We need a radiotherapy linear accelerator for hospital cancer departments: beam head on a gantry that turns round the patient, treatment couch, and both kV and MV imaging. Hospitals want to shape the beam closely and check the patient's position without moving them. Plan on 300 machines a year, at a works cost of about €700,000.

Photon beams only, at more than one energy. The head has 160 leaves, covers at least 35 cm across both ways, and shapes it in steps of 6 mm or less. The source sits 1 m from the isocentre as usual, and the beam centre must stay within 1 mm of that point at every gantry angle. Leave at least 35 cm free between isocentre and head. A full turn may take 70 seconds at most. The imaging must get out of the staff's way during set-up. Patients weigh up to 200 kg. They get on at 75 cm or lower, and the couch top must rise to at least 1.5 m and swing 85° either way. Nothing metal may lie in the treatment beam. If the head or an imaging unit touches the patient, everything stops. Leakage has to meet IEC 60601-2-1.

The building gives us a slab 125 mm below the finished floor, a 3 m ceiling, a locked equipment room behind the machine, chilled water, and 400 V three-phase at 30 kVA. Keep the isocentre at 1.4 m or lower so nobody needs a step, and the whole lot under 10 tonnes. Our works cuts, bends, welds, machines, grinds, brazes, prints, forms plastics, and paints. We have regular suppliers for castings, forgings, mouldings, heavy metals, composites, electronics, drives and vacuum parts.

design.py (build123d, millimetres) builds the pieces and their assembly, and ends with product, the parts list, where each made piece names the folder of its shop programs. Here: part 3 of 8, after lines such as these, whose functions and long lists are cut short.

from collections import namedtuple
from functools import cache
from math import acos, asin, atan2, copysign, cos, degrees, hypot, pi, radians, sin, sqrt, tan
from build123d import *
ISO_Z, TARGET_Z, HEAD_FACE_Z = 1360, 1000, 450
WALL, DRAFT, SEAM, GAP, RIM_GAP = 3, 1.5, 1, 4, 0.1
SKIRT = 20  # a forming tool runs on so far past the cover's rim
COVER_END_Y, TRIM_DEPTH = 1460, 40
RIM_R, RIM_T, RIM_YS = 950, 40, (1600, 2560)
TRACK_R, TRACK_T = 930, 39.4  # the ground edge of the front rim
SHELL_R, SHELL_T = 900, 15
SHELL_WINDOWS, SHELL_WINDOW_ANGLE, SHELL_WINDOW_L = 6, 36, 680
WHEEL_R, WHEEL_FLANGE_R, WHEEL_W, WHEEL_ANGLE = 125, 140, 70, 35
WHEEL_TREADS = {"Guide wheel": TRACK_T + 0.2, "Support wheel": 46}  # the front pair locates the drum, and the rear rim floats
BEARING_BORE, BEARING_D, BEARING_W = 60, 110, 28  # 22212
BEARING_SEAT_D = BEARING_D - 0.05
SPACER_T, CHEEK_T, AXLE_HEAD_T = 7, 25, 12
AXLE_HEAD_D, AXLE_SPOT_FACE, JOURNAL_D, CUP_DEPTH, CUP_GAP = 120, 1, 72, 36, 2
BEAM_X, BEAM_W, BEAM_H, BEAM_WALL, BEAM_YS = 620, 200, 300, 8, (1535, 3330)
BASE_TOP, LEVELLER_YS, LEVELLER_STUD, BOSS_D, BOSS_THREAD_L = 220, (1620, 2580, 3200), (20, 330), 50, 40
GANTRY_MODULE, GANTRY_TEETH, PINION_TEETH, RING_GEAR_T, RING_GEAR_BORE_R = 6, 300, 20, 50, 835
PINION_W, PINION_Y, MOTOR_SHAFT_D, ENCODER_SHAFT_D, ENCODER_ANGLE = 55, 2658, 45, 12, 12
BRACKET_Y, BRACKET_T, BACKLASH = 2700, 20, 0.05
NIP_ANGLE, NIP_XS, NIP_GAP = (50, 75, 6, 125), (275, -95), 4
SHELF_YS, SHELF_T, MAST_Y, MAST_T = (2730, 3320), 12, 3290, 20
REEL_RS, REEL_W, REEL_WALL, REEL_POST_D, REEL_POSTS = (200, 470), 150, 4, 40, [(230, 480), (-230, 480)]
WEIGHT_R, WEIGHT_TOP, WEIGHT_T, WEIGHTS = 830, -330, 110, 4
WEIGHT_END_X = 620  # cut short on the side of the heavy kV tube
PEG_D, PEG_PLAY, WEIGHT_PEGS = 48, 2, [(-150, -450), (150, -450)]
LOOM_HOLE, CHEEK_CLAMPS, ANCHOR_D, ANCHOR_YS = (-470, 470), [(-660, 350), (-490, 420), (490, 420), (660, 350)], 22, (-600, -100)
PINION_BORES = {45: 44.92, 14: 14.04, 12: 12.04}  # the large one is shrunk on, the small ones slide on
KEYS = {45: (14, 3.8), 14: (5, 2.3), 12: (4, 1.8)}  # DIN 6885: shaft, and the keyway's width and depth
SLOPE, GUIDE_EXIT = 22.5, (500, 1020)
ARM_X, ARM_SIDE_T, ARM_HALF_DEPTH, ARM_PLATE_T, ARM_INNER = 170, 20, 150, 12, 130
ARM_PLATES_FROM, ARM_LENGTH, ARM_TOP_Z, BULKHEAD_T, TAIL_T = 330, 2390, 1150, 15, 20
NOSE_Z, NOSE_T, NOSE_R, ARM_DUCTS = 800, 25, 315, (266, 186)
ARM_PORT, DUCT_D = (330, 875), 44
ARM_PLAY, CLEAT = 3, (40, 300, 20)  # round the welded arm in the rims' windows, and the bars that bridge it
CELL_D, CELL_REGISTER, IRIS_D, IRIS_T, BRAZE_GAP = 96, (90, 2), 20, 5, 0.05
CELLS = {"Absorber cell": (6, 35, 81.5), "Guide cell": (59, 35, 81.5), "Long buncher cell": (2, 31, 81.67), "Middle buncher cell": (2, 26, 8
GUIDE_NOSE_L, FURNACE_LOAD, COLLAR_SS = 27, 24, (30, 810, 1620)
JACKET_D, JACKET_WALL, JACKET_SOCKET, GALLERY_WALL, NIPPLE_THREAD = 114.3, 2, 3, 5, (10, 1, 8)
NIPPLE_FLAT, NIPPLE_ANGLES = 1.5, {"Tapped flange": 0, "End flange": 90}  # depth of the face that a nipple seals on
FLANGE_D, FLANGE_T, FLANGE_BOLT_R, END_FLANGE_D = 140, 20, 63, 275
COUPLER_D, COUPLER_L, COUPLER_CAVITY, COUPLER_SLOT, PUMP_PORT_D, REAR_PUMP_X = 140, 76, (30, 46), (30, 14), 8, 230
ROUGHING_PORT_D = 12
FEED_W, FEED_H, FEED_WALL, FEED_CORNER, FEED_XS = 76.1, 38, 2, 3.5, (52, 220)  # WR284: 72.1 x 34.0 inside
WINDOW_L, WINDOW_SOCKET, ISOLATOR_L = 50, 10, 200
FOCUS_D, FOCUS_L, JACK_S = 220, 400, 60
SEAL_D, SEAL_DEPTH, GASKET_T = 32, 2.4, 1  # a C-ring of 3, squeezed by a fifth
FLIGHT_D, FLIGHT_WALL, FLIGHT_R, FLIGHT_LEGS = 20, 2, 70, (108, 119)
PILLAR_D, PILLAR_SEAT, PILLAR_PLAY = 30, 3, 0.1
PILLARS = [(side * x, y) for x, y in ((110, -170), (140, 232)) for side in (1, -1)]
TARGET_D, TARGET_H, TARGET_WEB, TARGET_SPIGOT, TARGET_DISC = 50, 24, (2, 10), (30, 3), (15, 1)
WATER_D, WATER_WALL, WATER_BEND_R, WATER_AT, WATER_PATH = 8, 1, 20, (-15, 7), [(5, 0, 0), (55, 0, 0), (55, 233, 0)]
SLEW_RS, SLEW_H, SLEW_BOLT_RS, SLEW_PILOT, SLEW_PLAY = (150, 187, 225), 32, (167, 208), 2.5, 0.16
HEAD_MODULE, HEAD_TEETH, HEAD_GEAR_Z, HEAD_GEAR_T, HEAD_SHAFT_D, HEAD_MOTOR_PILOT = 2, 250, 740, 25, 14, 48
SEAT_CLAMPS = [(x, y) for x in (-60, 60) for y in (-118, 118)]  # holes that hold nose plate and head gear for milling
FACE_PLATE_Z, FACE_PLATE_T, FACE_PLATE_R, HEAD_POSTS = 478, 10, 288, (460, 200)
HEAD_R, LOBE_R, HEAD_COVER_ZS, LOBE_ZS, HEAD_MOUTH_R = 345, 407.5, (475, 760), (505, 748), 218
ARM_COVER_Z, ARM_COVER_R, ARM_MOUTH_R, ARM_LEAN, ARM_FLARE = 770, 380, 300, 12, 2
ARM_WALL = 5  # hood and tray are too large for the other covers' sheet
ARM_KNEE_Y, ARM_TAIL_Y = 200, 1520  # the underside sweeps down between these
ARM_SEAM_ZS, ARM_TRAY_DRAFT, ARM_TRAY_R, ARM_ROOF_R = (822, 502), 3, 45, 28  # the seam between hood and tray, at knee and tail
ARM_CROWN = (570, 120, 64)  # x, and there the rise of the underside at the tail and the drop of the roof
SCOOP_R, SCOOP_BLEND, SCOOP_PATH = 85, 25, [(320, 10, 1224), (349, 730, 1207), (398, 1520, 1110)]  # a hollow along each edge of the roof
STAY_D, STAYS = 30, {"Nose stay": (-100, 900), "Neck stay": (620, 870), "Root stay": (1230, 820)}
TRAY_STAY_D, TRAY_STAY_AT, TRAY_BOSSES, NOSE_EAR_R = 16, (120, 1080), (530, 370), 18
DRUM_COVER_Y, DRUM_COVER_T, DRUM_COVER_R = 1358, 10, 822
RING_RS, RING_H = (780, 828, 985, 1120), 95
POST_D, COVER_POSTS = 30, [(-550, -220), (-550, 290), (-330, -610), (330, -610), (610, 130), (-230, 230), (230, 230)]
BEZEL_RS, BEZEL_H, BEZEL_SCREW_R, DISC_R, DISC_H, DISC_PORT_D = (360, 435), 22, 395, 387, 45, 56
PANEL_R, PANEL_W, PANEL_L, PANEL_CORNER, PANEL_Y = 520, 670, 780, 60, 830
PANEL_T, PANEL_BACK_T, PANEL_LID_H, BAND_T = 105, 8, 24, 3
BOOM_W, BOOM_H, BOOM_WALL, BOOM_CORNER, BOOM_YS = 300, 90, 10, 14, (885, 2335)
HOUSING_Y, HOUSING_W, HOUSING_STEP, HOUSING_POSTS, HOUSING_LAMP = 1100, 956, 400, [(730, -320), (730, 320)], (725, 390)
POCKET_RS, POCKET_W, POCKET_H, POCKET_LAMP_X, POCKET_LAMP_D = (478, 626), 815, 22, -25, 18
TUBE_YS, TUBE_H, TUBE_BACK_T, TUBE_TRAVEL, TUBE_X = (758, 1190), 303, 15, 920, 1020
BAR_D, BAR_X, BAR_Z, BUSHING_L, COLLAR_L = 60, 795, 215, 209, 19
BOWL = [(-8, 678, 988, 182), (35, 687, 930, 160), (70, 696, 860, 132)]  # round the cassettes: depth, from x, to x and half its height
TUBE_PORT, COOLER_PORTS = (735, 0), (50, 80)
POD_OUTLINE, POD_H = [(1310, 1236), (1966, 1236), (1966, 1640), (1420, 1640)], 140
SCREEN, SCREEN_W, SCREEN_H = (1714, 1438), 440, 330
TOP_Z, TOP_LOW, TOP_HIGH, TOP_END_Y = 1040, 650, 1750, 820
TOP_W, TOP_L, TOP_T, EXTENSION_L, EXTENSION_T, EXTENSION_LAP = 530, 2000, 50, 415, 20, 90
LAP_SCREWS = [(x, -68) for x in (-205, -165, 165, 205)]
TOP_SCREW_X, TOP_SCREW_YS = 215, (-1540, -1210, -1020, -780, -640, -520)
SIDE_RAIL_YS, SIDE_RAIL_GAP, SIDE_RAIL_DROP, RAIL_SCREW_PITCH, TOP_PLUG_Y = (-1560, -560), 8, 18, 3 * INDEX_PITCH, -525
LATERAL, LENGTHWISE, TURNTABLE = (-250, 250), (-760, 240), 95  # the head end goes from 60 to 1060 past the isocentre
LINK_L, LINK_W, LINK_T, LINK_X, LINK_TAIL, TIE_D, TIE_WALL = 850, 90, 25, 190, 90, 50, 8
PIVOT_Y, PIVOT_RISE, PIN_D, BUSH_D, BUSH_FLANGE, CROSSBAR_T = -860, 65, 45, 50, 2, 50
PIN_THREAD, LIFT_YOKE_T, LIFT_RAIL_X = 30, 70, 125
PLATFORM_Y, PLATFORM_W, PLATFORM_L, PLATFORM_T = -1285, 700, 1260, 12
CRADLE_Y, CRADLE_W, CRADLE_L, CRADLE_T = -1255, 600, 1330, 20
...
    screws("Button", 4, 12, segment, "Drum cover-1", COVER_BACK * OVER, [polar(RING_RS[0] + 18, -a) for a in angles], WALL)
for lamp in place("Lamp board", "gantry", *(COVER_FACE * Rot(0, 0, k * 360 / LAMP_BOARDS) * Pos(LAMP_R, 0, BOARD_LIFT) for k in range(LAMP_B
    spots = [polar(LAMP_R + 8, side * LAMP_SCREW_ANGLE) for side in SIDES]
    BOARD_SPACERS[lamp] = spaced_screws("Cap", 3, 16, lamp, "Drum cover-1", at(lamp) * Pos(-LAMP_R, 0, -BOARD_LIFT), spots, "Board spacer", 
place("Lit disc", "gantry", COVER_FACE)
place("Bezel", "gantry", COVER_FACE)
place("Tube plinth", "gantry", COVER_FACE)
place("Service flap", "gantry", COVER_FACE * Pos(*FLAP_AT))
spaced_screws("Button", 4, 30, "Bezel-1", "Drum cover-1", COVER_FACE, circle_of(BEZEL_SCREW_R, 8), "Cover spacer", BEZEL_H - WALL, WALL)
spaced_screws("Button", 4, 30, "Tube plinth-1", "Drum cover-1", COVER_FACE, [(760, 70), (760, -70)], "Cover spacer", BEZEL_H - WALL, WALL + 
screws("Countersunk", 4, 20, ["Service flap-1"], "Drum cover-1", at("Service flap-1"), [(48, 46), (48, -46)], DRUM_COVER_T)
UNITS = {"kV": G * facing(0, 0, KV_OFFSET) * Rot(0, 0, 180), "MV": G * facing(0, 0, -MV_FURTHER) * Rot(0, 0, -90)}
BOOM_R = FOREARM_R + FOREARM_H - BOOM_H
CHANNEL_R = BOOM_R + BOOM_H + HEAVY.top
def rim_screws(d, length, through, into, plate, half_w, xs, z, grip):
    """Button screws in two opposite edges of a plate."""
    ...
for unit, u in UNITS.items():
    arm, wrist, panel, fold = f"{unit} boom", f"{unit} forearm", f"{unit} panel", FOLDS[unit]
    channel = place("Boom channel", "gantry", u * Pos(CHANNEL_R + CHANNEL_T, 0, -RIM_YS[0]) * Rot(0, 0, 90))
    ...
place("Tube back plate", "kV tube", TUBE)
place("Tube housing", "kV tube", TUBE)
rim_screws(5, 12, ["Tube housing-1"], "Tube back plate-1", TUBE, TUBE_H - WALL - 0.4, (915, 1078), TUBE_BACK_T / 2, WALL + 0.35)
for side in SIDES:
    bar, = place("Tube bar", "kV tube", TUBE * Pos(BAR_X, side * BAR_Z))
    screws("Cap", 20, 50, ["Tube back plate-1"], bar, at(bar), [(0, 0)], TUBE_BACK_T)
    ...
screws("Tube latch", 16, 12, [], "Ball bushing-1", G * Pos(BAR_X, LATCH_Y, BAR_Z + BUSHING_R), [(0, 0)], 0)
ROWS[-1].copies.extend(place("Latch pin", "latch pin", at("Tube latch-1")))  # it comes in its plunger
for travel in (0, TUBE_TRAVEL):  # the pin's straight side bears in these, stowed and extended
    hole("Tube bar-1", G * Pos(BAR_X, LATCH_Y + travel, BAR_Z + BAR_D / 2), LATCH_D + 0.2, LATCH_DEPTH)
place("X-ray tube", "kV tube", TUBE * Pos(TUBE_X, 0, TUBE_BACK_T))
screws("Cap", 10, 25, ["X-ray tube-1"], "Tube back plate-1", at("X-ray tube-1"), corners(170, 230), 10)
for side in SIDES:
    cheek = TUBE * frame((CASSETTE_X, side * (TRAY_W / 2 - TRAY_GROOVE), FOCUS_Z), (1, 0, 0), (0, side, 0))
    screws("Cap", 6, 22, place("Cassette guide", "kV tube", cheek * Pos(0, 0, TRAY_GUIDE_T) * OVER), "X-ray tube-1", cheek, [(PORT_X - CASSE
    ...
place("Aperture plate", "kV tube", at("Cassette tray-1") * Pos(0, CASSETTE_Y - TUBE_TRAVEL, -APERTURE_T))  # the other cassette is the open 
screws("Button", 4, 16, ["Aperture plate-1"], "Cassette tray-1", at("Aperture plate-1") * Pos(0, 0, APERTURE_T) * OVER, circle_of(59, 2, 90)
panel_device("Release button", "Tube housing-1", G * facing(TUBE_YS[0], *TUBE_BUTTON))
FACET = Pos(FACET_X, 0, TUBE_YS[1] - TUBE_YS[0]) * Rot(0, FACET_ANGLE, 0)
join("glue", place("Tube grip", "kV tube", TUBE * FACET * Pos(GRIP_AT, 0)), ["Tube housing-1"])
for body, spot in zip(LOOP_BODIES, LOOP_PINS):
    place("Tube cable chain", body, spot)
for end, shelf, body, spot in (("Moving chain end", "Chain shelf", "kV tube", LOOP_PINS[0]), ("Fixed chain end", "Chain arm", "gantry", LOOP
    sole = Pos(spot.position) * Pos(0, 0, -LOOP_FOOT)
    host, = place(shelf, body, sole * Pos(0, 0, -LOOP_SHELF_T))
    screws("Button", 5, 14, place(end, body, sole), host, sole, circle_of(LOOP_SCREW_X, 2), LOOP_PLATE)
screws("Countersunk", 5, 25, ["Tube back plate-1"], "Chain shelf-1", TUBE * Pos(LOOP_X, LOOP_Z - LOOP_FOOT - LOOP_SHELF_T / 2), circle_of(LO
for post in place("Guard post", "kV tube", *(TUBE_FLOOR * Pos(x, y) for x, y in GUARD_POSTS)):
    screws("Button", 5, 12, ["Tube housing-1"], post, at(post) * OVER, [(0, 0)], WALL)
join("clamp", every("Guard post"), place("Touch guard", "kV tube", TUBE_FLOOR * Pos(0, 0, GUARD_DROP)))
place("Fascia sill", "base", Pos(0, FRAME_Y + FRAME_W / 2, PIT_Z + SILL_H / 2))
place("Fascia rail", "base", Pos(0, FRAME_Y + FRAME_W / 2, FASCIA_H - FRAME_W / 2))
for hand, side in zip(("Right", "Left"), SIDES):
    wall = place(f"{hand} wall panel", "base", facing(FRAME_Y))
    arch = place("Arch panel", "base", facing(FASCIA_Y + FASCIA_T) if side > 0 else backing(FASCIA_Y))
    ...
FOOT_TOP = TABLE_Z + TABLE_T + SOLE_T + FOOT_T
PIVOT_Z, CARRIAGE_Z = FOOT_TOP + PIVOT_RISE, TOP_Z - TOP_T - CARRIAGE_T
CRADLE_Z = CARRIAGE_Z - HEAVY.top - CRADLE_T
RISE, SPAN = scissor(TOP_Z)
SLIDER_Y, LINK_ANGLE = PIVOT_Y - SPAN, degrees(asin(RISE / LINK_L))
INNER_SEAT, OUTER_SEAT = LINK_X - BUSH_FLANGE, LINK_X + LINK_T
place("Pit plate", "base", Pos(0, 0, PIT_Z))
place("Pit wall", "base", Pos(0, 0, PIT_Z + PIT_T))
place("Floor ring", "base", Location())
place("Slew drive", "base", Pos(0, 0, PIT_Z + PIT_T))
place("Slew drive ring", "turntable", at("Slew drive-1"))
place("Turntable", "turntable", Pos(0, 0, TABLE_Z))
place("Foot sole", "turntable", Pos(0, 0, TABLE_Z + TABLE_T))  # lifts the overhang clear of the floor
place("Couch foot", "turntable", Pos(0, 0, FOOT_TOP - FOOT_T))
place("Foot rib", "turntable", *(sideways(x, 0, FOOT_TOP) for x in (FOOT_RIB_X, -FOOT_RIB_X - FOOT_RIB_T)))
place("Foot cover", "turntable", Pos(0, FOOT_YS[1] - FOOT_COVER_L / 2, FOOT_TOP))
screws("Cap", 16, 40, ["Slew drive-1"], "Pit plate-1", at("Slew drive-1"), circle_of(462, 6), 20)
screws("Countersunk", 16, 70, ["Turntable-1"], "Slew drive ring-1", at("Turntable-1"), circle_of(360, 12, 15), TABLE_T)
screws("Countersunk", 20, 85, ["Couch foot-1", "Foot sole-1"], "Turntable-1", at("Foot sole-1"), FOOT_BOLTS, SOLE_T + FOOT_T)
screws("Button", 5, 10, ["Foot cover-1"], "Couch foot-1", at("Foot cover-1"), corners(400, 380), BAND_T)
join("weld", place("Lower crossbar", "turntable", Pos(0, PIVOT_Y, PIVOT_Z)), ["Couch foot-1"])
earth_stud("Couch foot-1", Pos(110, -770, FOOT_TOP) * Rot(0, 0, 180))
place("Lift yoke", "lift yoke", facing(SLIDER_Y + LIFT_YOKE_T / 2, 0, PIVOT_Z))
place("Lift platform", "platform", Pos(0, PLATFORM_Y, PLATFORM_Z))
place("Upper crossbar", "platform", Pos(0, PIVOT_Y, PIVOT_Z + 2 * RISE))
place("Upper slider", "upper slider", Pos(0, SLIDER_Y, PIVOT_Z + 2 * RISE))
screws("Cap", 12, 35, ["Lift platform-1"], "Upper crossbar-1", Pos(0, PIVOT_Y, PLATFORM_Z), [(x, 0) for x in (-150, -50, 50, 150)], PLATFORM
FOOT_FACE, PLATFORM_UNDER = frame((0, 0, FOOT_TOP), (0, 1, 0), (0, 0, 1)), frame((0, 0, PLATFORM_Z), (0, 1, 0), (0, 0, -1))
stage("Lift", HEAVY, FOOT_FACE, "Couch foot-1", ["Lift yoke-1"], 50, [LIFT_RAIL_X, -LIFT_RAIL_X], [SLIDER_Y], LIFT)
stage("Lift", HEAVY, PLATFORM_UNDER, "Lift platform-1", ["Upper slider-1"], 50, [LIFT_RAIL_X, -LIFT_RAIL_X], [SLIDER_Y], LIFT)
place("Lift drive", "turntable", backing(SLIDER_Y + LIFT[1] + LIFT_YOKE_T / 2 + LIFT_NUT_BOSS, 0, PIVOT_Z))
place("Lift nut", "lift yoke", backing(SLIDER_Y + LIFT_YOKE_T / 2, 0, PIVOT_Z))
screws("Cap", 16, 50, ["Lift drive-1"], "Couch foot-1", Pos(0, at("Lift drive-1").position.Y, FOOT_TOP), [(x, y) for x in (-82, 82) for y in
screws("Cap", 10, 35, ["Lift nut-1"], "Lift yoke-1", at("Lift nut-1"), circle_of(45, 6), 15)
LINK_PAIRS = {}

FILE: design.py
for body, kind, level, angle in (("lower inner links", "Inner", 0.5, -LINK_ANGLE), ("lower outer links", "Outer", 0.5, LINK_ANGLE),
                                 ("upper inner links", "Inner", 1.5, 180 - LINK_ANGLE), ("upper outer links", "Outer", 1.5, 180 + LINK_ANGLE)):
    middle = sideways(0, PIVOT_Y - SPAN / 2, PIVOT_Z + level * RISE) * Rot(0, 0, angle)
    seat, eyes, tie_x = (INNER_SEAT, [1], -LINK_L / 4) if kind == "Inner" else (OUTER_SEAT, [-1, 0, 1], LINK_L / 2 + LINK_TAIL)
    links = place(f"{kind} link", body, *(middle * Pos(0, 0, z) for z in (seat + BUSH_FLANGE, -seat - BUSH_FLANGE - LINK_T)))
    tie = place(f"{kind} tie", body, middle * Pos(tie_x, 0))
    bushes = [place("Link bush", body, *(middle * turn * Pos(k * LINK_L / 2, 0, seat) for k in eyes)) for turn in (Location(), OVER)]
    join("weld", tie, links)
    for link, row in zip(links, bushes):
        join("press", row, [link])
    LINK_PAIRS[body] = (links, tie, bushes)
# the links that turn on the pins, what the pins screw into, y and level
PIVOTS = {"lower inner pivot": ("lower inner links", ["Lower crossbar-1"] * 2, PIVOT_Y, 0), "lower outer pivot": ("lower outer links", ["Lift yoke-1"] * 2, SLIDER_Y, 0),
          "lower cross": ("lower outer links", every("Inner link")[:2], PIVOT_Y - SPAN / 2, 0.5), "front knee": ("lower outer links", every("Inner link")[2:], PIVOT_Y, 1),
          "rear knee": ("upper outer links", every("Inner link")[:2], SLIDER_Y, 1), "upper cross": ("upper outer links", every("Inner link")[2:], PIVOT_Y - SPAN / 2, 1.5),
          "platform pivot": ("upper outer links", ["Upper crossbar-1"] * 2, PIVOT_Y, 2), "slider pivot": ("upper inner links", ["Upper slider-1"] * 2, SLIDER_Y, 2)}
for body, hosts, y, level in PIVOTS.values():
    for side, link, host in zip(SIDES, LINK_PAIRS[body][0], hosts):
        seat = frame((side * (INNER_SEAT if "inner" in body else OUTER_SEAT), y, PIVOT_Z + level * RISE), (0, 1, 0), (side, 0, 0))
        screws("Link pin", PIN_THREAD, LINK_T, [link], host, seat, [(0, 0)], 0)
join("glue", place("Bellows", "turntable", Pos(0, PLATFORM_Y + 5, FOOT_TOP)), ["Couch foot-1", "Lift platform-1"])  # by adhesive hook-and-loop tape
axis_board("Lift platform-1", PLATFORM_UNDER * Pos(-1110, 0))
place("Cradle", "cradle", Pos(0, CRADLE_Y, CRADLE_Z))
place("Top carriage", "couch top", Pos(0, sum(CARRIAGE_YS) / 2, CARRIAGE_Z))
stage("Lateral", HEAVY, at("Lift platform-1") * Pos(0, 0, PLATFORM_T), "Lift platform-1", ["Cradle-1"], CRADLE_T, [LATERAL_RAIL_Y, -LATERAL_RAIL_Y], [-45, 45], LATERAL, (-50, 0))
stage("Lengthwise", HEAVY, frame((0, 0, CRADLE_Z + CRADLE_T), (0, 1, 0), (0, 0, 1)), "Cradle-1", ["Top carriage-1"], CARRIAGE_T, [200, -200], LENGTHWISE_BLOCK_YS,
      LENGTHWISE, LENGTHWISE_NUT, "Countersunk")
PLATFORM_TOP, SKIRT_SCREWS = at("Lift platform-1") * Pos(0, 0, PLATFORM_T), (-570, 0, 570)
rim_screws(5, 12, place("Platform skirt", "platform", at("Lift platform-1")), "Lift platform-1", at("Lift platform-1") * Rot(0, 0, 90), PLATFORM_W / 2, SKIRT_SCREWS, PLATFORM_T / 2, BAND_T)
place("Platform lid", "platform", PLATFORM_TOP * Pos(0, 0, LID_LIFT))
spaced_screws("Countersunk", 5, 45, "Platform lid-1", "Lift platform-1", PLATFORM_TOP, [(x, y) for x in (-240, 240) for y in (-580, -400, -90, 90, 260, 580)], "Lid spacer", LID_LIFT, LID_T)
place("Cradle skirt", "cradle", at("Cradle-1"))
for side in SIDES:
    for piece, plate, side_of, head, length, grip in (("Platform rib", "Lift platform-1", OVER, "Cap", 30, PLATFORM_T), ("Carriage beam", "Top carriage-1", OVER, "Countersunk", 25, CARRIAGE_T),
                                                   ("Cradle rib", "Cradle-1", Pos(0, 0, CRADLE_T), "Countersunk", 35, CRADLE_T)):
        rib, = place(piece, body_of(plate), at(plate) * Pos(side * RIBS[piece][0], 0) * side_of)
        screws(head, 8, length, [plate], rib, at(rib) * OVER, [(0, end * y) for y in RIB_SCREW_YS if y < RIBS[piece][3] / 2 for end in SIDES], grip)
    # A rubber switch strip runs ahead of each side of the cradle, where this passes over the platform's lid and edge.
    flank = at("Cradle-1") * Pos(0, -EDGE_SETBACK) * Rot(0, 0, 90 - 90 * side) * sideways(CRADLE_W / 2, 0, 6)
    screws("Button", 5, 12, ["Cradle skirt-1"], "Cradle-1", flank, [(side * (EDGE_L / 2 + 12), 3)], BAND_T)
    strip = place("Safety edge", "cradle", flank * Pos(0, 0, BAND_T))
    screws("Cap", 5, 16, [*strip, "Cradle skirt-1"], "Cradle-1", flank, [(x, 0) for x in SKIRT_SCREWS], BAND_T + 3, EDGE_T - 3)
TOP_Y = TOP_END_Y - EXTENSION_L - TOP_L / 2
place("Couch top", "couch top", Pos(0, TOP_Y, TOP_Z - TOP_T))
place("Top extension", "couch top", Pos(0, TOP_END_Y - EXTENSION_L, TOP_Z - EXTENSION_T))
screws("Countersunk", 6, 60, ["Couch top-1"], "Top carriage-1", Pos(0, 0, TOP_Z - TOP_T), [(side * TOP_SCREW_X, y) for side in SIDES for y in TOP_SCREW_YS], TOP_T)
screws("Lap screw", 10, 40, ["Top extension-1"], "Couch top-1", at("Top extension-1"), LAP_SCREWS, EXTENSION_T)  # ahead of the carriage, the top holds no metal

for side in SIDES:
    edge = frame((side * TOP_W / 2, sum(SIDE_RAIL_YS) / 2, TOP_Z - SIDE_RAIL_DROP), (0, side, 0), (side, 0, 0))
    rail, = place("Side rail", "couch top", edge * Pos(0, 0, SIDE_RAIL_GAP))
    spaced_screws("Countersunk", 8, 40, rail, "Couch top-1", edge, [(x, 0) for x in (-RAIL_SCREW_PITCH, 0, RAIL_SCREW_PITCH)], "Rail spacer", SIDE_RAIL_GAP, 10)
    stalk, = place("Pod arm", "cradle", sideways(side * (POD_ARM_X + POD_ARM_T / 2), CONTROL_Y, CONTROL_Z))  # it holds the pod out beside the top
    screws("Countersunk", 6, 35, ["Cradle-1"], stalk, Pos(at(stalk).position.X, CONTROL_Y, CRADLE_Z), [(0, -106), (0, -86)], CRADLE_T)
    pod = place("Control pod", "cradle", at(stalk) * Rot(0, 90 - 90 * side, 0) * Pos(0, 0, POD_ARM_T / 2))
    back = place("Control back", "cradle", at(pod[0]))
    screws("Cap", 6, 25, back, stalk, at(pod[0]) * Pos(0, CONTROL_DROP), circle_of(18, 2), CONTROL_BACK_T)
    rim_screws(5, 12, pod, back[0], at(pod[0]), CONTROL_H / 2 - CONTROL_BACK_INSET, (-32, 32), 7, CONTROL_BACK_INSET)
    grommet("Cradle grommet", "Cradle-1", at("Cradle-1") * Pos(side * POD_LEAD_X, POD_LEAD_Y, CRADLE_T))
    roof = frame((0, CONTROL_H / 2 - KEYPAD_Z * tan(radians(DRAFT)), KEYPAD_Z), (1, 0, 0), (0, 1, tan(radians(DRAFT))))
    join("glue", place("Control keypad", "cradle", at(pod[0]) * roof), pod)
    panel_device("Stop button", pod[0], at(pod[0]) * Pos(0, 0, CONTROL_L))


# ---------------------------------------------------------------- outer bodies of the covers

def arm_plan(z, inset, spread=0):
    """The arm cover seen from above: a round nose at its rim, which flattens toward the roof. A spread curves its sides outward behind the knee."""
    rise = (z - ARM_COVER_Z) / 430
    half = ARM_COVER_R - (z - ARM_COVER_Z) * tan(radians(ARM_LEAN))
    corner_r, brow = 120 - 85 * rise, 38 - 24 * rise
    centre_y = -175 - 15 * rise
    centre = Vector((half - corner_r + centre_y * sin(radians(ARM_FLARE))) / cos(radians(ARM_FLARE)), centre_y)
    centre += (0, inset / 25)  # the nose leans more than the flanks
    corner = [centre + polar(corner_r - inset / cos(radians(ARM_LEAN)), a) for a in (brow - 90, brow / 2 - 46, -ARM_FLARE)]
    knee, end = (Vector(corner[2].X + (y - corner[2].Y) * tan(radians(ARM_FLARE)), y) for y in (ARM_KNEE_Y, COVER_END_Y + SKIRT))
    with BuildSketch(Plane.XY.offset(z)) as plan:
        with BuildLine():
            ThreePointArc(*corner)
            side = Line(corner[2], knee if spread else end)
            if spread:
                side = TangentArc(knee, end + (spread, 0), tangent=side % 1)
            mirror(about=Plane.YZ)
            RadiusArc((-corner[0].X, corner[0].Y), corner[0], -corner[0].X / sin(radians(brow)))
            Line(side @ 1, (-end.X - spread, end.Y))
        make_face()
    return plan.sketch


def arm_seam(rise=0):
    """The curved part of the seam between hood and tray, as y and z."""
    return Edge.make_tangent_arc((ARM_KNEE_Y, ARM_SEAM_ZS[0] + rise), (1, 0), (ARM_TAIL_Y, ARM_SEAM_ZS[1] + rise))


def arm_seam_z(y):
    return arm_seam().find_intersection_points(Axis((y, 0, 0), (0, 1, 0)))[0].Y


def beyond_seam(rise, z):
    """The room between that seam, raised so far, and a height."""
    seam, nose_y = arm_seam(rise), -500
    with BuildPart() as p:
        with BuildSketch(Plane.YZ):
            with BuildLine():
                add(seam)
                Polyline(seam @ 1, (ARM_TAIL_Y, z), (nose_y, z), (nose_y, (seam @ 0).Y), seam @ 0)
            make_face()
        extrude(amount=ARM_CROWN[0], both=True)
    return p.part


def arm_tray_plan(inset):
    """The tray at the height of its nose's rim. Its drafted sides meet the hood's leaning ones all along the seam."""
    drop = ARM_SEAM_ZS[0] - arm_seam_z(COVER_END_Y + SKIRT)
    return arm_plan(ARM_SEAM_ZS[0], inset, drop * (tan(radians(ARM_LEAN)) + tan(radians(ARM_TRAY_DRAFT))))


@cache
def arm_tray_body(inset):
    plan = Pos(0, 0, SKIRT) * arm_tray_plan(inset - SKIRT * tan(radians(ARM_TRAY_DRAFT)))
    depth = 500
    foot = Pos(0, 0, -depth) * arm_tray_plan(inset + depth * tan(radians(ARM_TRAY_DRAFT)))
    with BuildPart() as p:
        loft([foot, plan], ruled=True)
        add(arm_side_view(inset), mode=Mode.INTERSECT)
        rim = [e for e in p.edges() if e.center().Y < COVER_END_Y and max((e @ 0).Z, (e @ 1).Z) < ARM_SEAM_ZS[0] and abs(e.center().Y - ARM_KNEE_Y) > 1]
        fillet(rim, ARM_TRAY_R - inset)
    return p.part


def roof_scoop(side, inset):
    with BuildPart() as p:
        with BuildLine():
            path = ThreePointArc(*((side * x, y, z) for x, y, z in SCOOP_PATH))
        start = Plane(path @ 0, x_dir=(path % 0).cross(Vector(side, 0, 1)), z_dir=path % 0)
        with BuildSketch(start):
            Circle(SCOOP_R + inset)
        sweep(path=path)
        with Locations(start):
            Sphere(SCOOP_R + inset, arc_size2=0, align=None)
    return p.part


@cache
def arm_hood_body(inset):
    at_rim, at_roof = 0.925 * inset, 1.04 * inset  # the formed wall thins toward the rim
    with BuildPart() as top_view:
        loft([arm_plan(330, at_rim), arm_plan(1215, at_roof)], ruled=True)
    flanks = top_view.faces().sort_by(Axis.X)[::len(top_view.faces()) - 1]
    with BuildPart() as p:
        add(Solid(Shell([Face(face.outer_wire()) if face in flanks else face for face in top_view.faces()])))  # the flanks are true planes
        add(arm_side_view(at_roof), mode=Mode.INTERSECT)
        fillet([e for e in p.faces().sort_by(Axis.Z)[-1].edges() if e.center().Y < COVER_END_Y], ARM_ROOF_R - at_roof)
        plain, scoops = p.part, [roof_scoop(side, at_roof) for side in SIDES]
        add(scoops, mode=CUT)
        fillet([e for e in new_edges(plain, *scoops, combined=p.part) if e.center().Y < COVER_END_Y], SCOOP_BLEND - at_roof)
    return p.part


@cache
def head_body(inset):
    low, high = HEAD_COVER_ZS[0] + inset, HEAD_COVER_ZS[1] + SKIRT
    with BuildPart() as lobe:
        with BuildSketch(Plane.XZ):
            outline([(100, LOBE_ZS[0] - 20), (LOBE_R, LOBE_ZS[0] + 15), (LOBE_R, LOBE_ZS[1] - 10), (100, LOBE_ZS[1] + 20)])
            offset(amount=-inset, kind=Kind.INTERSECTION) if inset else None
        revolve(axis=Axis.Z)
        with BuildSketch(Plane.XY.offset(low)):
            outline([(190, -265), (440, -150), (440, 150), (190, 265)])
            offset(amount=-inset, kind=Kind.INTERSECTION) if inset else None
            mirror(about=Plane.YZ, mode=Mode.REPLACE)
        extrude(amount=high - low, dir=(0, 0, 1), mode=Mode.INTERSECT)
        fillet(lobe.edges().filter_by(Axis.Z).group_by(Axis.X)[0], 70 - inset)
        fillet([e for e in lobe.edges() if abs((e % 0.5).Z) < 0.5 and e.center().X < -200], 16 - inset)
    with BuildPart() as p:
        rod(2 * (HEAD_R - inset), (0, 0, HEAD_FACE_Z), (0, 0, high))
        split(bisect_by=Plane((-FACE_PLATE_R, 0, low), z_dir=(tan(radians(DRAFT)), 0, 1)))
        fillet(p.faces().sort_by(Axis.Z)[0].edges(), 55 - inset)
        rod(2 * (HEAD_MOUTH_R + WALL - inset), (0, 0, HEAD_FACE_Z), (0, 0, low + 10))
        fillet([e for e in p.edges() if e.length > 100 and (e @ 0.5).Z > HEAD_FACE_Z + 1 and hypot((e @ 0.5).X, (e @ 0.5).Y) < HEAD_MOUTH_R + 5], 5 + inset)
        add(lobe.part)
        mirror(about=Plane.YZ, mode=Mode.REPLACE)
        split(bisect_by=Plane.YZ.offset(-SKIRT))
    return p.part


@cache
def ring_body(inset):
    with BuildPart() as p:
        with BuildSketch(Plane.XZ) as half:
            steps = [(RING_RS[3] + 1, -SKIRT - inset), (RING_RS[3] - 1, 16), (RING_RS[2], RING_H - 28), (RING_RS[1], RING_H)]
            outline([(-10, -SKIRT - inset), *steps, (-10, RING_H)])
            fillet([v for v in half.vertices() if v.X > 0 and v.Y > 0], 12)
            offset(amount=-inset) if inset else None
            split(bisect_by=Plane.YZ)
        revolve(axis=Axis.Z)
    return p.part


@cache
def bezel_body(inset):
    with BuildSketch() as plan:
        Circle(BEZEL_RS[1])
    return mound(plan.sketch, BEZEL_H, 14, inset, 5)


@cache
def disc_body(inset):
    crown = DISC_H - (BEZEL_H - WALL)
    ball_r = (BEZEL_RS[0] ** 2 + crown ** 2) / (2 * crown)
    with BuildPart() as p:
        with BuildSketch(Plane.XZ) as half:
            with Locations((0, DISC_H - ball_r)):
                Circle(ball_r - inset)
            outline([(0, -SKIRT), (DISC_R + 2 - inset, -SKIRT), (DISC_R - 5 - inset, 50), (0, 50)], Mode.INTERSECT)
            fillet([v for v in half.vertices() if v.X > 1 and v.Y > 0], 8 - inset)
        revolve(axis=Axis.Z)
    return p.part


@cache
def housing_plan():
    half = HOUSING_W / 2
    with BuildSketch() as plan:
        with BuildLine():
            Polyline((1068, 385), (1015, HOUSING_STEP), (1015, half), (632, half), (632, -half), (1015, -half), (1015, -HOUSING_STEP), (1068, -385))
            ThreePointArc((1068, -385), (1108, 0), (1068, 385))
        make_face()
        fillet(plan.vertices(), 30)
    return plan.sketch


@cache
def housing_body(inset):
    return mound(housing_plan(), COVER_END_Y - HOUSING_Y, 12, inset)


@cache
def pocket_body(inset):
    width = POCKET_RS[1] - POCKET_RS[0]
    with BuildSketch() as plan:
        RectangleRounded(width, POCKET_W, 28)
    with BuildPart() as p:
        add(mound(plan.sketch, POCKET_H, 7, inset, 5))
        with BuildSketch(Plane.XY.offset(POCKET_H)):
            RectangleRounded(width - 48 + 2.1 * inset, POCKET_W - 60 + 2.1 * inset, 18 + inset)
        extrude(amount=WALL - POCKET_H - inset, taper=20, mode=CUT)
        fillet(p.faces().sort_by(Axis.Z)[-1].inner_wires()[0].edges(), 7 - inset)
        fillet(p.faces().filter_by(Plane.XY).sort_by(Axis.Z)[1].edges(), 4 + inset)
    return p.part


@cache
def lid_body(inset):
    with BuildSketch() as plan:
        RectangleRounded(PANEL_L + 2 * WALL + 1, PANEL_W + 2 * WALL + 1, PANEL_CORNER + WALL)
    return mound(plan.sketch, PANEL_LID_H, 12, inset)


@cache
def tube_plan():
    with BuildSketch() as plan:
        with BuildLine():
            ThreePointArc((875, TUBE_H), (650, 0), (875, -TUBE_H))
            Line((875, -TUBE_H), (1155, -TUBE_H))
            ThreePointArc((1155, -TUBE_H), (1190, 0), (1155, TUBE_H))
            Line((1155, TUBE_H), (875, TUBE_H))
        make_face()
        fillet(plan.vertices(), 55)
    return plan.sketch


def bowl(inset):
    """The hollow round the cassettes, below z = 0."""
    with BuildPart() as p:
        for k, (depth, *sizes) in enumerate(BOWL):
            before, after = BOWL[max(k - 1, 0)], BOWL[min(k + 1, len(BOWL) - 1)]
            slopes, deeper = [(b - a) / (after[0] - before[0]) for a, b in zip(before[1:], after[1:])], inset * (k == len(BOWL) - 1)
            near, far, half = (size + side * inset * hypot(1, slope) + deeper * slope for size, side, slope in zip(sizes, (-1, 1, 1), slopes))
            with BuildSketch(Plane.XY.offset(-depth - deeper)):
                with Locations(((near + far) / 2, 0)):
                    Ellipse((far - near) / 2, half)
        loft()
    return p.part


@cache
def tube_body(inset):
    depth = TUBE_YS[1] - TUBE_YS[0]
    with BuildPart() as p:
        add(drafted(tube_plan(), depth, inset))
        split(bisect_by=Plane(FACET).offset(-inset), keep=Keep.BOTTOM)
        fillet(p.edges().filter_by(Axis.Y).sort_by(Axis.Z)[-1], 80 - inset)
        fillet([e for e in p.edges() if min((e @ 0).Z, (e @ 1).Z) > depth / 2 and e not in p.edges().filter_by(Axis.Y)], 28 - inset)
        plain, dish = p.part, Pos(0, 0, depth) * bowl(inset)
        add(dish, mode=CUT)
        fillet(new_edges(plain, dish, combined=p.part), 10 - inset)
    return p.part


@cache
def plinth_body(inset):
    with BuildSketch() as plan:
        window((652, 905), (-312, 312), 22, Mode.ADD)
    with BuildSketch() as boss:
        Circle(92)
    with BuildPart() as p:
        add(mound(plan.sketch, BEZEL_H, 8, inset, 5))
        cone = split(mound(boss.sketch, 65, 10, inset * 1.05, 25), Plane.XY.offset(15), mode=Mode.PRIVATE)
        with Locations((BAR_X, BAR_Z), (BAR_X, -BAR_Z)):
            add(cone)
    return p.part


@cache
def pod_body(inset):
    with BuildSketch() as plan:
        outline([(x - SCREEN[0], z - SCREEN[1]) for x, z in POD_OUTLINE])
        fillet(plan.vertices(), 18)
    return mound(plan.sketch, POD_H, 9, inset)


# ---------------------------------------------------------------- screw holes

@cache
def bores_of(piece):
    """The screw holes of a piece in its own frame; each runs down the -z of its place."""
    found = {}
    for row in ROWS:
        pitch, clear, head_d, _ = METRIC[row.d]
        for copy in (c for c in (row.into, *row.through) if c.rsplit("-", 1)[0] == piece):
            for spot in (at(copy).inverse() * p for p in row.places):
                thread = round(row.length - row.grip + 2 * pitch, 1)
                if copy == row.into:
                    bore = Bore(spot, round(row.d - pitch, 1), round(thread + 3 * pitch), row.d, thread, fine_pitch=pitch * (row.d == PIN_THREAD))
                elif row.grip > 0:
                    bore = Bore(spot * Pos(0, 0, row.grip), clear, row.grip, 0, 0, 2.24 * row.d * (row.head in ("Countersunk", "Lap screw") and copy == row.through[0]), row.sink and (head_d + 1, row.sink))
                else:
                    continue
                found[tuple(round(v, 1) + 0 for v in point(bore.at, 0, 0, 0 if bore.countersink else -bore.depth / 2))] = bore
    for copy, bore in PLAIN_HOLES:
        if copy.rsplit("-", 1)[0] == piece:
            spot = at(copy).inverse() * bore.at
            found[tuple(round(v, 1) + 0 for v in spot.position)] = bore._replace(at=spot)
    return list(found.values())


def screw_holes(piece, bought=False):
    """Cuts the piece's clearance holes, countersinks and tapped holes."""
    tools = []
    for bore in bores_of(piece):
        r = bore.d / 2
        if bore.tap and bought:
            side = [(bore.tap / 2, 1), (bore.tap / 2, -bore.tap_depth), (0, -bore.tap_depth)]
        elif bore.tap:
            side = [(bore.tap / 2, 1), (bore.tap / 2, -bore.tap_depth), (r, -bore.tap_depth), (r, -bore.depth), (0, -bore.depth - 0.6 * r)]
        elif bore.countersink:
            side = [(bore.countersink / 2 + 1, 1), (r, r - bore.countersink / 2), (r, -bore.depth - 1), (0, -bore.depth - 1)]
        elif bore.counterbore:
            side = [(bore.counterbore[0] / 2, bore.counterbore[1] + 1), (bore.counterbore[0] / 2, 0), (r, 0), (r, -bore.depth - 1), (0, -bore.depth - 1)]
        else:
            side = [(r, 1), (r, -bore.depth - 1), (0, -bore.depth - 1)]
        half = Face(Wire.make_polygon([(x, 0, z) for x, z in [(0, side[0][1]), *side]]))
        tools.append(bore.at * Solid.revolve(half, 360, Axis.Z))
    add(tools, mode=CUT)


# ---------------------------------------------------------------- base

def box_section(w, h, wall, r):
    RectangleRounded(w, h, r)
    RectangleRounded(w - 2 * wall, h - 2 * wall, r - wall, mode=CUT)


def both_sides(half):
    return [*half, *((-x, y) for x, y in half[::-1])]


def keyed_bore(d, key_w, key_depth):
    Circle(PINION_BORES[d] / 2, mode=CUT)
    window((0, d / 2 + key_depth), (-key_w / 2, key_w / 2), 0)


def make_base_beam():
    with BuildPart() as p:
        with BuildSketch(Plane.XZ):
            box_section(BEAM_W, BEAM_H, BEAM_WALL, 1.5 * BEAM_WALL)
        extrude(amount=(BEAM_YS[1] - BEAM_YS[0]) / 2, both=True)
        with Locations(*((0, y) for y in ANCHOR_YS)):
            Hole(ANCHOR_D / 2)
        with Locations(*((0, y - sum(BEAM_YS) / 2) for y in LEVELLER_YS)):
            Hole(BOSS_D / 2)
    return p.part


def make_foot_boss():
    d = LEVELLER_STUD[0]
    clear, r = METRIC[d][1] / 2, BOSS_D / 2
    with BuildPart() as p:
        turned([(d / 2, 0), (r, 0), (r, BEAM_H), (clear, BEAM_H), (clear, BOSS_THREAD_L), (d / 2, BOSS_THREAD_L - 0.6)])
    return p.part


def make_wheel_cheek():
    with BuildPart() as p:
        with BuildSketch() as s:
            outline(both_sides([(700, BASE_TOP), (700, 560), (555, 560), (330, 320)]))
            fillet([v for v in s.vertices() if v.Y > BASE_TOP], 40)
            round_holes(JOURNAL_D, [(side * WHEEL_X, WHEEL_Z) for side in SIDES])
            round_holes(6.6, CHEEK_CLAMPS)
        extrude(amount=CHEEK_T)
        with Locations(*((side * WHEEL_X, WHEEL_Z, CHEEK_T - AXLE_SPOT_FACE) for side in SIDES)):  # one plane for both axles' heads
            Cylinder(AXLE_HEAD_D / 2 + 1, AXLE_SPOT_FACE, align=ON_PLANE, mode=CUT)
        screw_holes("Wheel cheek")
    return p.part


def flanged_wheel(piece):
    seat, half, tread = BEARING_SEAT_D / 2, WHEEL_W / 2, WHEEL_TREADS[piece] / 2
    side = [(WHEEL_R, tread), (WHEEL_FLANGE_R, tread), (WHEEL_FLANGE_R, half - 1), (WHEEL_FLANGE_R - 1, half), (seat + 1, half), (seat, half - 1), (seat, SPACER_T), (seat - 5, SPACER_T)]
    with BuildPart() as p:
        turned([*side, *((r, -z) for r, z in side[::-1])])
    return p.part


def make_guide_wheel():
    return flanged_wheel("Guide wheel")


def make_support_wheel():
    return flanged_wheel("Support wheel")


AXLE_SHOULDER = AXLE_SEAT - WHEEL_W / 2
AXLE_L, AXLE_DS = AXLE_SHOULDER + WHEEL_W + CUP_DEPTH - CUP_GAP, (BEARING_BORE - 0.01, JOURNAL_D - 0.04)


def make_wheel_axle():
    (r, journal), head = (d / 2 for d in AXLE_DS), AXLE_HEAD_D / 2
    with BuildPart() as p:
        turned([(0, -AXLE_L), (r - 1, -AXLE_L), (r, 1 - AXLE_L), (r, -AXLE_SHOULDER), (journal - 1, -AXLE_SHOULDER), (journal, 1 - AXLE_SHOULDER), (journal, 0),
                (head, 0), (head, AXLE_HEAD_T - 1), (head - 1, AXLE_HEAD_T), (0, AXLE_HEAD_T)])
        screw_holes("Wheel axle")
    return p.part


def make_axle_cup():
    bore, r, end = BEARING_BORE / 2 + 0.02, AXLE_DS[1] / 2, CUP_DEPTH + AXLE_HEAD_T
    with BuildPart() as p:
        turned([(bore + 0.5, 0), (r - 1, 0), (r, 1), (r, end - 1), (r - 1, end), (9, end), (9, CUP_DEPTH), (bore, CUP_DEPTH), (bore, 0.5)])
    return p.part


def make_wheel_spacer():
    with BuildPart() as p:
        ring(BEARING_BORE / 2 + 0.1, 36, 0, SPACER_T)
    return p.part


def make_drive_bracket():
    with BuildPart() as p:
        with BuildSketch():
            outline([(-690, BASE_TOP), (690, BASE_TOP), (690, 280), (300, 515), (-160, 515), (-690, 280)])
            for seat, d in ((MOTOR_SEAT, 138), (ENCODER_SEAT, 30)):
                round_holes(d, [(seat.position.X, seat.position.Z)])
        extrude(amount=BRACKET_T)
        screw_holes("Drive bracket")
    return p.part


def pinion(module, width, shaft_d):
    with BuildPart() as p:
        with BuildSketch():
            add(gear_outline(module, PINION_TEETH))
            keyed_bore(shaft_d, *KEYS[shaft_d])
        extrude(amount=width)
    return p.part


def make_gantry_pinion():
    return pinion(GANTRY_MODULE, PINION_W, MOTOR_SHAFT_D)


def make_encoder_pinion():
    return pinion(GANTRY_MODULE, 30, ENCODER_SHAFT_D)

def make_collimator_pinion():
    return pinion(HEAD_MODULE, HEAD_GEAR_T, HEAD_SHAFT_D)


def angle_bar(piece, w, h, t, length):
    with BuildPart() as p:
        with BuildSketch():
            outline([(0, 0), (w, 0), (w, t), (t, t), (t, h), (0, h)])
        extrude(amount=length / 2, both=True)
        screw_holes(piece)
    return p.part


def make_nip_guard():
    return angle_bar("Nip guard", *NIP_ANGLE)


def make_service_shelf():
    with BuildPart() as p:
        with BuildSketch():
            RectangleRounded(2 * BEAM_X + 60, SHELF_YS[1] - SHELF_YS[0], 20)
            with Locations(*((side * (BEAM_X + 15), LEVELLER_YS[2] - sum(SHELF_YS) / 2) for side in SIDES)):  # round the feet's lock nuts
                RectangleRounded(84, 60, 12, mode=CUT)
        extrude(amount=SHELF_T)
        screw_holes("Service shelf")
    return p.part


def make_cable_mast():
    with BuildPart() as p:
        with BuildSketch() as s:
            window((-100, 100), (0, ISO_Z - BASE_TOP - SHELF_T + 100), 0, Mode.ADD)
            fillet(s.vertices().group_by(Axis.Y)[-1], 60)
        extrude(amount=MAST_T)
        screw_holes("Cable mast")
    return p.part


# ---------------------------------------------------------------- drum and arm

def arm_window(rim_y):
    """Where the sloping arm passes through a rim."""
    half = ARM_HALF_DEPTH / cos(radians(SLOPE)) + ARM_PLAY
    window((-ARM_OUT - ARM_PLAY, ARM_OUT + ARM_PLAY), (guide_height(rim_y + RIM_T) - half, guide_height(rim_y) + half), 0)


def on_drum(unit):
    """An imaging unit's place on the drum's face."""
    return (G * facing(0)).inverse() * UNITS[unit]


def track_relief():
    depth = (RIM_T - TRACK_T) / 2
    return [(TRACK_R - 5, 0), (TRACK_R, depth), (RIM_R, depth)]


def make_front_rim():
    with BuildPart() as p:
        with BuildSketch():
            Circle(RIM_R)
            arm_window(RIM_YS[0])
            round_holes(700, [(0, -150)])
            round_holes(300, [(470, 550)])
            round_holes(260, [(-430, 660), (560, -520), (-560, -520)])
            round_holes(BAR_D + 24, [TUBE_PORT, *((BAR_X, side * BAR_Z) for side in SIDES)])
            with Locations(*map(on_drum, UNITS)):
                window((BOOM_R - 75, CHANNEL_R), (-BOOM_W / 2 - 8, BOOM_W / 2 + 8), 22)  # the boom passes with its plugged board
        extrude(amount=RIM_T)
        relief = [*track_relief(), (RIM_R, 0)]
        turned(relief, CUT)
        turned([(r, RIM_T - z) for r, z in relief], CUT)
        screw_holes("Front rim")
    return p.part


def make_rear_rim():
    with BuildPart() as p:
        with BuildSketch():
            Circle(RIM_R)
            arm_window(RIM_YS[1])
            round_holes(360, [(0, 650)])
            round_holes(320, [LOOM_HOLE])
            round_holes(280, [(600, 110)])
            round_holes(190, [(460, 420), (530, -212)])
            round_holes(PEG_D, WEIGHT_PEGS)
        extrude(amount=RIM_T)
        screw_holes("Rear rim")
    return p.part


def make_drum_shell():
    length = RIM_YS[1] - RIM_YS[0] - RIM_T
    with BuildPart() as p:
        ring(SHELL_R - SHELL_T, SHELL_R, 0, length)
        with BuildSketch(Plane.XY.offset(length / 2)):
            with PolarLocations(0, SHELL_WINDOWS, 180 / SHELL_WINDOWS):
                outline([(0, 0), *(polar(2 * SHELL_R, side * SHELL_WINDOW_ANGLE / 2) for side in SIDES)])
            Circle(SHELL_R / 2, mode=CUT)
        extrude(amount=SHELL_WINDOW_L / 2, both=True, mode=CUT)
    return p.part


def make_ring_gear():
    with BuildPart() as p:
        with BuildSketch():
            add(gear_outline(GANTRY_MODULE, GANTRY_TEETH))
            Circle(RING_GEAR_BORE_R, mode=CUT)
        extrude(amount=RING_GEAR_T)
        screw_holes("Ring gear")
    return p.part


def make_counterweight():
    with BuildPart() as p:
        with BuildSketch() as s:
            Circle(WEIGHT_R)
            window((-WEIGHT_END_X, WEIGHT_R), (-WEIGHT_R - 1, WEIGHT_TOP), 0, Mode.INTERSECT)
            fillet(s.vertices().group_by(Axis.Y)[-1], 20)
            round_holes(PEG_D + PEG_PLAY, WEIGHT_PEGS)
        extrude(amount=WEIGHT_T)
        screw_holes("Counterweight")
    return p.part


def make_arm_side():
    def y_at(z, up):
        return GUIDE_EXIT[0] + (GUIDE_EXIT[1] + up / cos(radians(SLOPE)) - z) / tan(radians(SLOPE))

    with BuildPart() as p:
        with BuildSketch():
            outline([(-225, NOSE_TOP), (y_at(NOSE_TOP, -ARM_HALF_DEPTH), NOSE_TOP), beside_guide(ARM_LENGTH, -ARM_HALF_DEPTH), beside_guide(ARM_LENGTH, ARM_HALF_DEPTH),
                     (y_at(ARM_TOP_Z, ARM_HALF_DEPTH), ARM_TOP_Z), (-90, ARM_TOP_Z), (-225, 990)])
            round_holes(GROMMETS["Arm grommet"][0], [ARM_PORT])
        extrude(amount=ARM_SIDE_T)
        screw_holes("Arm side")
    return p.part


def make_arm_cleat():
    with BuildPart() as p:
        Box(*CLEAT, align=ON_PLANE)
    return p.part


def make_arm_plate():
    with BuildPart() as p:
        with BuildSketch():
            Rectangle(2 * ARM_X, ARM_LENGTH - ARM_PLATES_FROM)
            with GridLocations(0, 700, 1, 3):
                SlotOverall(220, 110, rotation=90, mode=CUT)
        extrude(amount=ARM_PLATE_T)
        screw_holes("Arm plate")
    return p.part


def make_bulkhead():
    with BuildPart() as p:
        with BuildSketch():
            Rectangle(2 * ARM_X, 2 * ARM_INNER)
            Circle(FOCUS_D / 2 + 1, mode=CUT)
            round_holes(DUCT_D, corners(*ARM_DUCTS))
        extrude(amount=BULKHEAD_T)
    return p.part


def pillar_seats(z):
    with Locations(*((x, y, z) for x, y in PILLARS)):
        Cylinder((PILLAR_D + PILLAR_PLAY) / 2, PILLAR_SEAT, align=ON_PLANE, mode=CUT)


def make_nose_plate():
    with BuildPart() as p:
        with BuildSketch():
            Circle(NOSE_R)
            window((-ARM_OUT - 25, ARM_OUT + 25), (0, 560), 20, Mode.ADD)
            RectangleRounded(TRAY_BOSSES[0] + 2 * NOSE_EAR_R, TRAY_BOSSES[1] + 2 * NOSE_EAR_R, NOSE_EAR_R)
            Circle(50, mode=CUT)
            round_holes(26, [CHAIN_IN])
            round_holes(6.6, SEAT_CLAMPS)
            round_holes(HEAD_MOTOR_PILOT + 0.04, [(HEAD_MESH, 0)])
        extrude(amount=NOSE_T)
        ring(SLEW_RS[1] - 1, SLEW_RS[2] + SLEW_PLAY / 2, 0, SLEW_PILOT, CUT)  # centres the collimator's bearing
        pillar_seats(NOSE_T - PILLAR_SEAT)
        screw_holes("Nose plate")
    return p.part


def make_tail_plate():
    with BuildPart() as p:
        with BuildSketch():
            window((-300, 690), (-170, 170), 20, Mode.ADD)
            Circle(FOCUS_D / 2 + 1, mode=CUT)
            round_holes(DUCT_D, corners(*ARM_DUCTS))
        extrude(amount=TAIL_T)
        screw_holes("Tail plate")
    return p.part


def stay_cut(piece):
    """Diameter, length and mitre of a stay from the arm's side or lower plate to its cover."""
    d, plate = (STAY_D, G * sideways(ARM_OUT)) if piece in STAYS else (TRAY_STAY_D, at("Arm plate-2") * Pos(0, 0, ARM_PLATE_T))
    end = plate.inverse() * AT[piece][0]
    out = way(end, 0, 0, 1).Z
    return d, end.position.Z / out, degrees(acos(out))


def stay(piece):
    d, length, mitre = stay_cut(piece)
    with BuildPart() as p:
        rod(d, (0, 0, 0), (0, 0, -length - d))
        split(bisect_by=Plane((0, 0, -length), z_dir=(sin(radians(mitre)), 0, cos(radians(mitre)))))
        screw_holes(piece)
    return p.part


def make_nose_stay():
    return stay("Nose stay")


def make_neck_stay():
    return stay("Neck stay")


def make_root_stay():
    return stay("Root stay")


def make_tray_stay():
    return stay("Tray stay")


def make_tray_boss():
    with BuildPart() as p:
        rod(TRAY_STAY_D, (0, 0, 0), (0, 0, ARM_COVER_Z + ARM_WALL - NOSE_Z))
        screw_holes("Tray boss")
    return p.part


def round_post(piece, d, length):
    with BuildPart() as p:
        Cylinder(d / 2, length, align=ON_PLANE)
        screw_holes(piece)
    return p.part


def make_cover_post():
    return round_post("Cover post", POST_D, RIM_YS[0] - DRUM_COVER_Y - DRUM_COVER_T)


def make_reel_post():
    return round_post("Reel post", REEL_POST_D, REEL_POST_L)


def make_weight_peg():
    with BuildPart() as p:
        Cylinder(PEG_D / 2, RIM_T + WEIGHTS * WEIGHT_T, align=ON_PLANE)
    return p.part


def make_housing_post():
    return round_post("Housing post", POST_D, RIM_YS[0] - HOUSING_Y - WALL)


# ---------------------------------------------------------------- beam line

def cavity_cell(piece):
    """A cup whose floor is the iris; its spigot centres the next cup."""
    (_, length, bore), (register, step), r = CELLS[piece], CELL_REGISTER, CELL_D / 2
    socket, floor = (register + BRAZE_GAP) / 2, length + step - IRIS_T
    with BuildPart() as p:
        turned([(socket, 0), (r, 0), (r, length), (register / 2, length), (register / 2, length + step), (IRIS_D / 2, length + step), (IRIS_D / 2, floor),
                (bore / 2, floor), (bore / 2, step), (socket, step)])
    return p.part


def make_absorber_cell():
    return cavity_cell("Absorber cell")


def make_guide_cell():
    return cavity_cell("Guide cell")


def make_long_buncher_cell():
    return cavity_cell("Long buncher cell")


def make_middle_buncher_cell():
    return cavity_cell("Middle buncher cell")


def make_short_buncher_cell():
    return cavity_cell("Short buncher cell")

def make_guide_nose():
    with BuildPart() as p:
        ring(IRIS_D / 2, CELL_D / 2, 0, GUIDE_NOSE_L)
        ring(IRIS_D / 2, CELL_REGISTER[0] / 2, GUIDE_NOSE_L, GUIDE_NOSE_L + CELL_REGISTER[1])
        rod(SEAL_D, (0, 0, 0), (0, 0, SEAL_DEPTH), CUT)
    return p.part


def make_water_jacket():
    with BuildPart() as p:
        ring(JACKET_D / 2 - JACKET_WALL, JACKET_D / 2, 0, JACKET_L)
    return p.part


def flange(bore, d=FLANGE_D):
    with BuildPart() as p:
        ring(bore / 2 + BRAZE_GAP, d / 2, 0, FLANGE_T)
        chamfer(p.edges().filter_by(GeomType.CIRCLE).group_by(SortBy.RADIUS)[-1], 1)
    return p.part


def jacket_end(piece, d):
    """A flange that closes the water jacket on the guide, with a gallery that spreads the water round it."""
    with BuildPart() as p:
        add(flange(CELL_D, d))
        rod(JACKET_D - 2 * JACKET_WALL, (0, 0, GALLERY_WALL), (0, 0, FLANGE_T), CUT)
        rod(JACKET_D + 2 * BRAZE_GAP, (0, 0, FLANGE_T - JACKET_SOCKET), (0, 0, FLANGE_T), CUT)
        split(bisect_by=Plane(Rot(0, 0, NIPPLE_ANGLES[piece]) * sideways(d / 2 - NIPPLE_FLAT)), keep=Keep.BOTTOM)
        screw_holes(piece)
    return p.part


def make_tapped_flange():
    return jacket_end("Tapped flange", FLANGE_D)


def make_end_flange():
    return jacket_end("End flange", END_FLANGE_D)


def make_guide_flange():
    return flange(JACKET_D)


def make_exit_flange():
    with BuildPart() as p:
        add(flange(FLIGHT_D))
        rod(PUMP_PORT_D, (0, 0, FLANGE_T / 2), (0, FLANGE_D, FLANGE_T / 2), CUT)
        screw_holes("Exit flange")
    return p.part


def make_input_coupler():
    (register, step), (near, far) = CELL_REGISTER, COUPLER_CAVITY
    with BuildPart() as p:
        ring(IRIS_D / 2, COUPLER_D / 2, 0, COUPLER_L)
        for d, depth in ((CELL_D + 2 * BRAZE_GAP, near - step), (register + BRAZE_GAP, near), (CELLS["Short buncher cell"][2], far)):
            rod(d, (0, 0, 0), (0, 0, depth), CUT)
        with BuildSketch(Plane.YZ.offset(FEED_XS[0])):  # socket of the WR284 waveguide
            with Locations((0, COUPLER_L / 2)):
                RectangleRounded(FEED_W + 0.2, FEED_H + 0.2, FEED_CORNER)
        extrude(amount=COUPLER_D, mode=CUT)
        with BuildSketch(Plane.YZ):  # coupling slot into the first cavity
            with Locations((0, COUPLER_L / 2)):
                SlotOverall(*COUPLER_SLOT)
        extrude(amount=COUPLER_D, mode=CUT)
        rod(PUMP_PORT_D, (0, 0, COUPLER_L / 2), (-COUPLER_D, 0, COUPLER_L / 2), CUT)
        rod(ROUGHING_PORT_D, (0, 0, COUPLER_L / 2), (0, COUPLER_D, COUPLER_L / 2), CUT)
        rod(SEAL_D, (0, 0, COUPLER_L - SEAL_DEPTH), (0, 0, COUPLER_L), CUT)
        screw_holes("Input coupler")
    return p.part


def make_feed_waveguide():
    with BuildPart() as p:
        with BuildSketch():
            box_section(FEED_W, FEED_H, FEED_WALL, FEED_CORNER)
        extrude(amount=FEED_XS[1] - FEED_XS[0] - WINDOW_L + WINDOW_SOCKET)
    return p.part


def bend_radii(points, bend_r):
    return bend_r if isinstance(bend_r, tuple) else (bend_r,) * (len(points) - 2)


def bent_rod(points, d, bend_r, wall=0):
    with BuildPart() as p:
        knees = [Vector(v) for v in points]
        with BuildLine() as path:
            last = knees[0]
            for a, b, c, r in zip(knees, knees[1:], knees[2:], bend_radii(points, bend_r)):
                coming, going = (b - a).normalized(), (c - b).normalized()
                leg = r * tan(radians(coming.get_angle(going)) / 2)
                Line(last, b - coming * leg)
                last = TangentArc(b - coming * leg, b + going * leg, tangent=coming) @ 1
            Line(last, knees[-1])
        with BuildSketch(Plane(knees[0], z_dir=knees[1] - knees[0])):
            Circle(d / 2)
            if wall:
                Circle(d / 2 - wall, mode=CUT)
        sweep(path=path.wire())
    return p.part


def make_flight_tube():
    return bent_rod(FLIGHT_PATH, FLIGHT_D, FLIGHT_R, FLIGHT_WALL)


def make_target():
    r, socket, seat, (spigot, step) = TARGET_D / 2, FLIGHT_D / 2 + BRAZE_GAP, TARGET_DISC[0] / 2 + BRAZE_GAP, TARGET_SPIGOT
    under, floor = TARGET_WEB  # the copper under the tungsten disc stops the electrons that pass it
    with BuildPart() as p:
        turned([(5, -step), (spigot / 2 - 0.5, -step), (spigot / 2 - 0.02, 0.5 - step), (spigot / 2 - 0.02, 0), (r, 0), (r, TARGET_H), (socket, TARGET_H), (socket, floor),
                (seat, floor), (seat, floor - TARGET_DISC[1]), (0, floor - TARGET_DISC[1]), (0, under), (5, under)])
        rod(WATER_D + 2 * BRAZE_GAP, (-r, *WATER_AT), (r, *WATER_AT), CUT)
        screw_holes("Target")
    return p.part


def make_water_tube():
    return bent_rod(WATER_PATH, WATER_D, WATER_BEND_R, WATER_WALL)


def on_flight_tube(y, above=0):
    """y and z on the straight before the main bend, or so far above it."""
    return y, BENDS[2].Y - y * tan(radians(SLOPE)) + above / cos(radians(SLOPE))
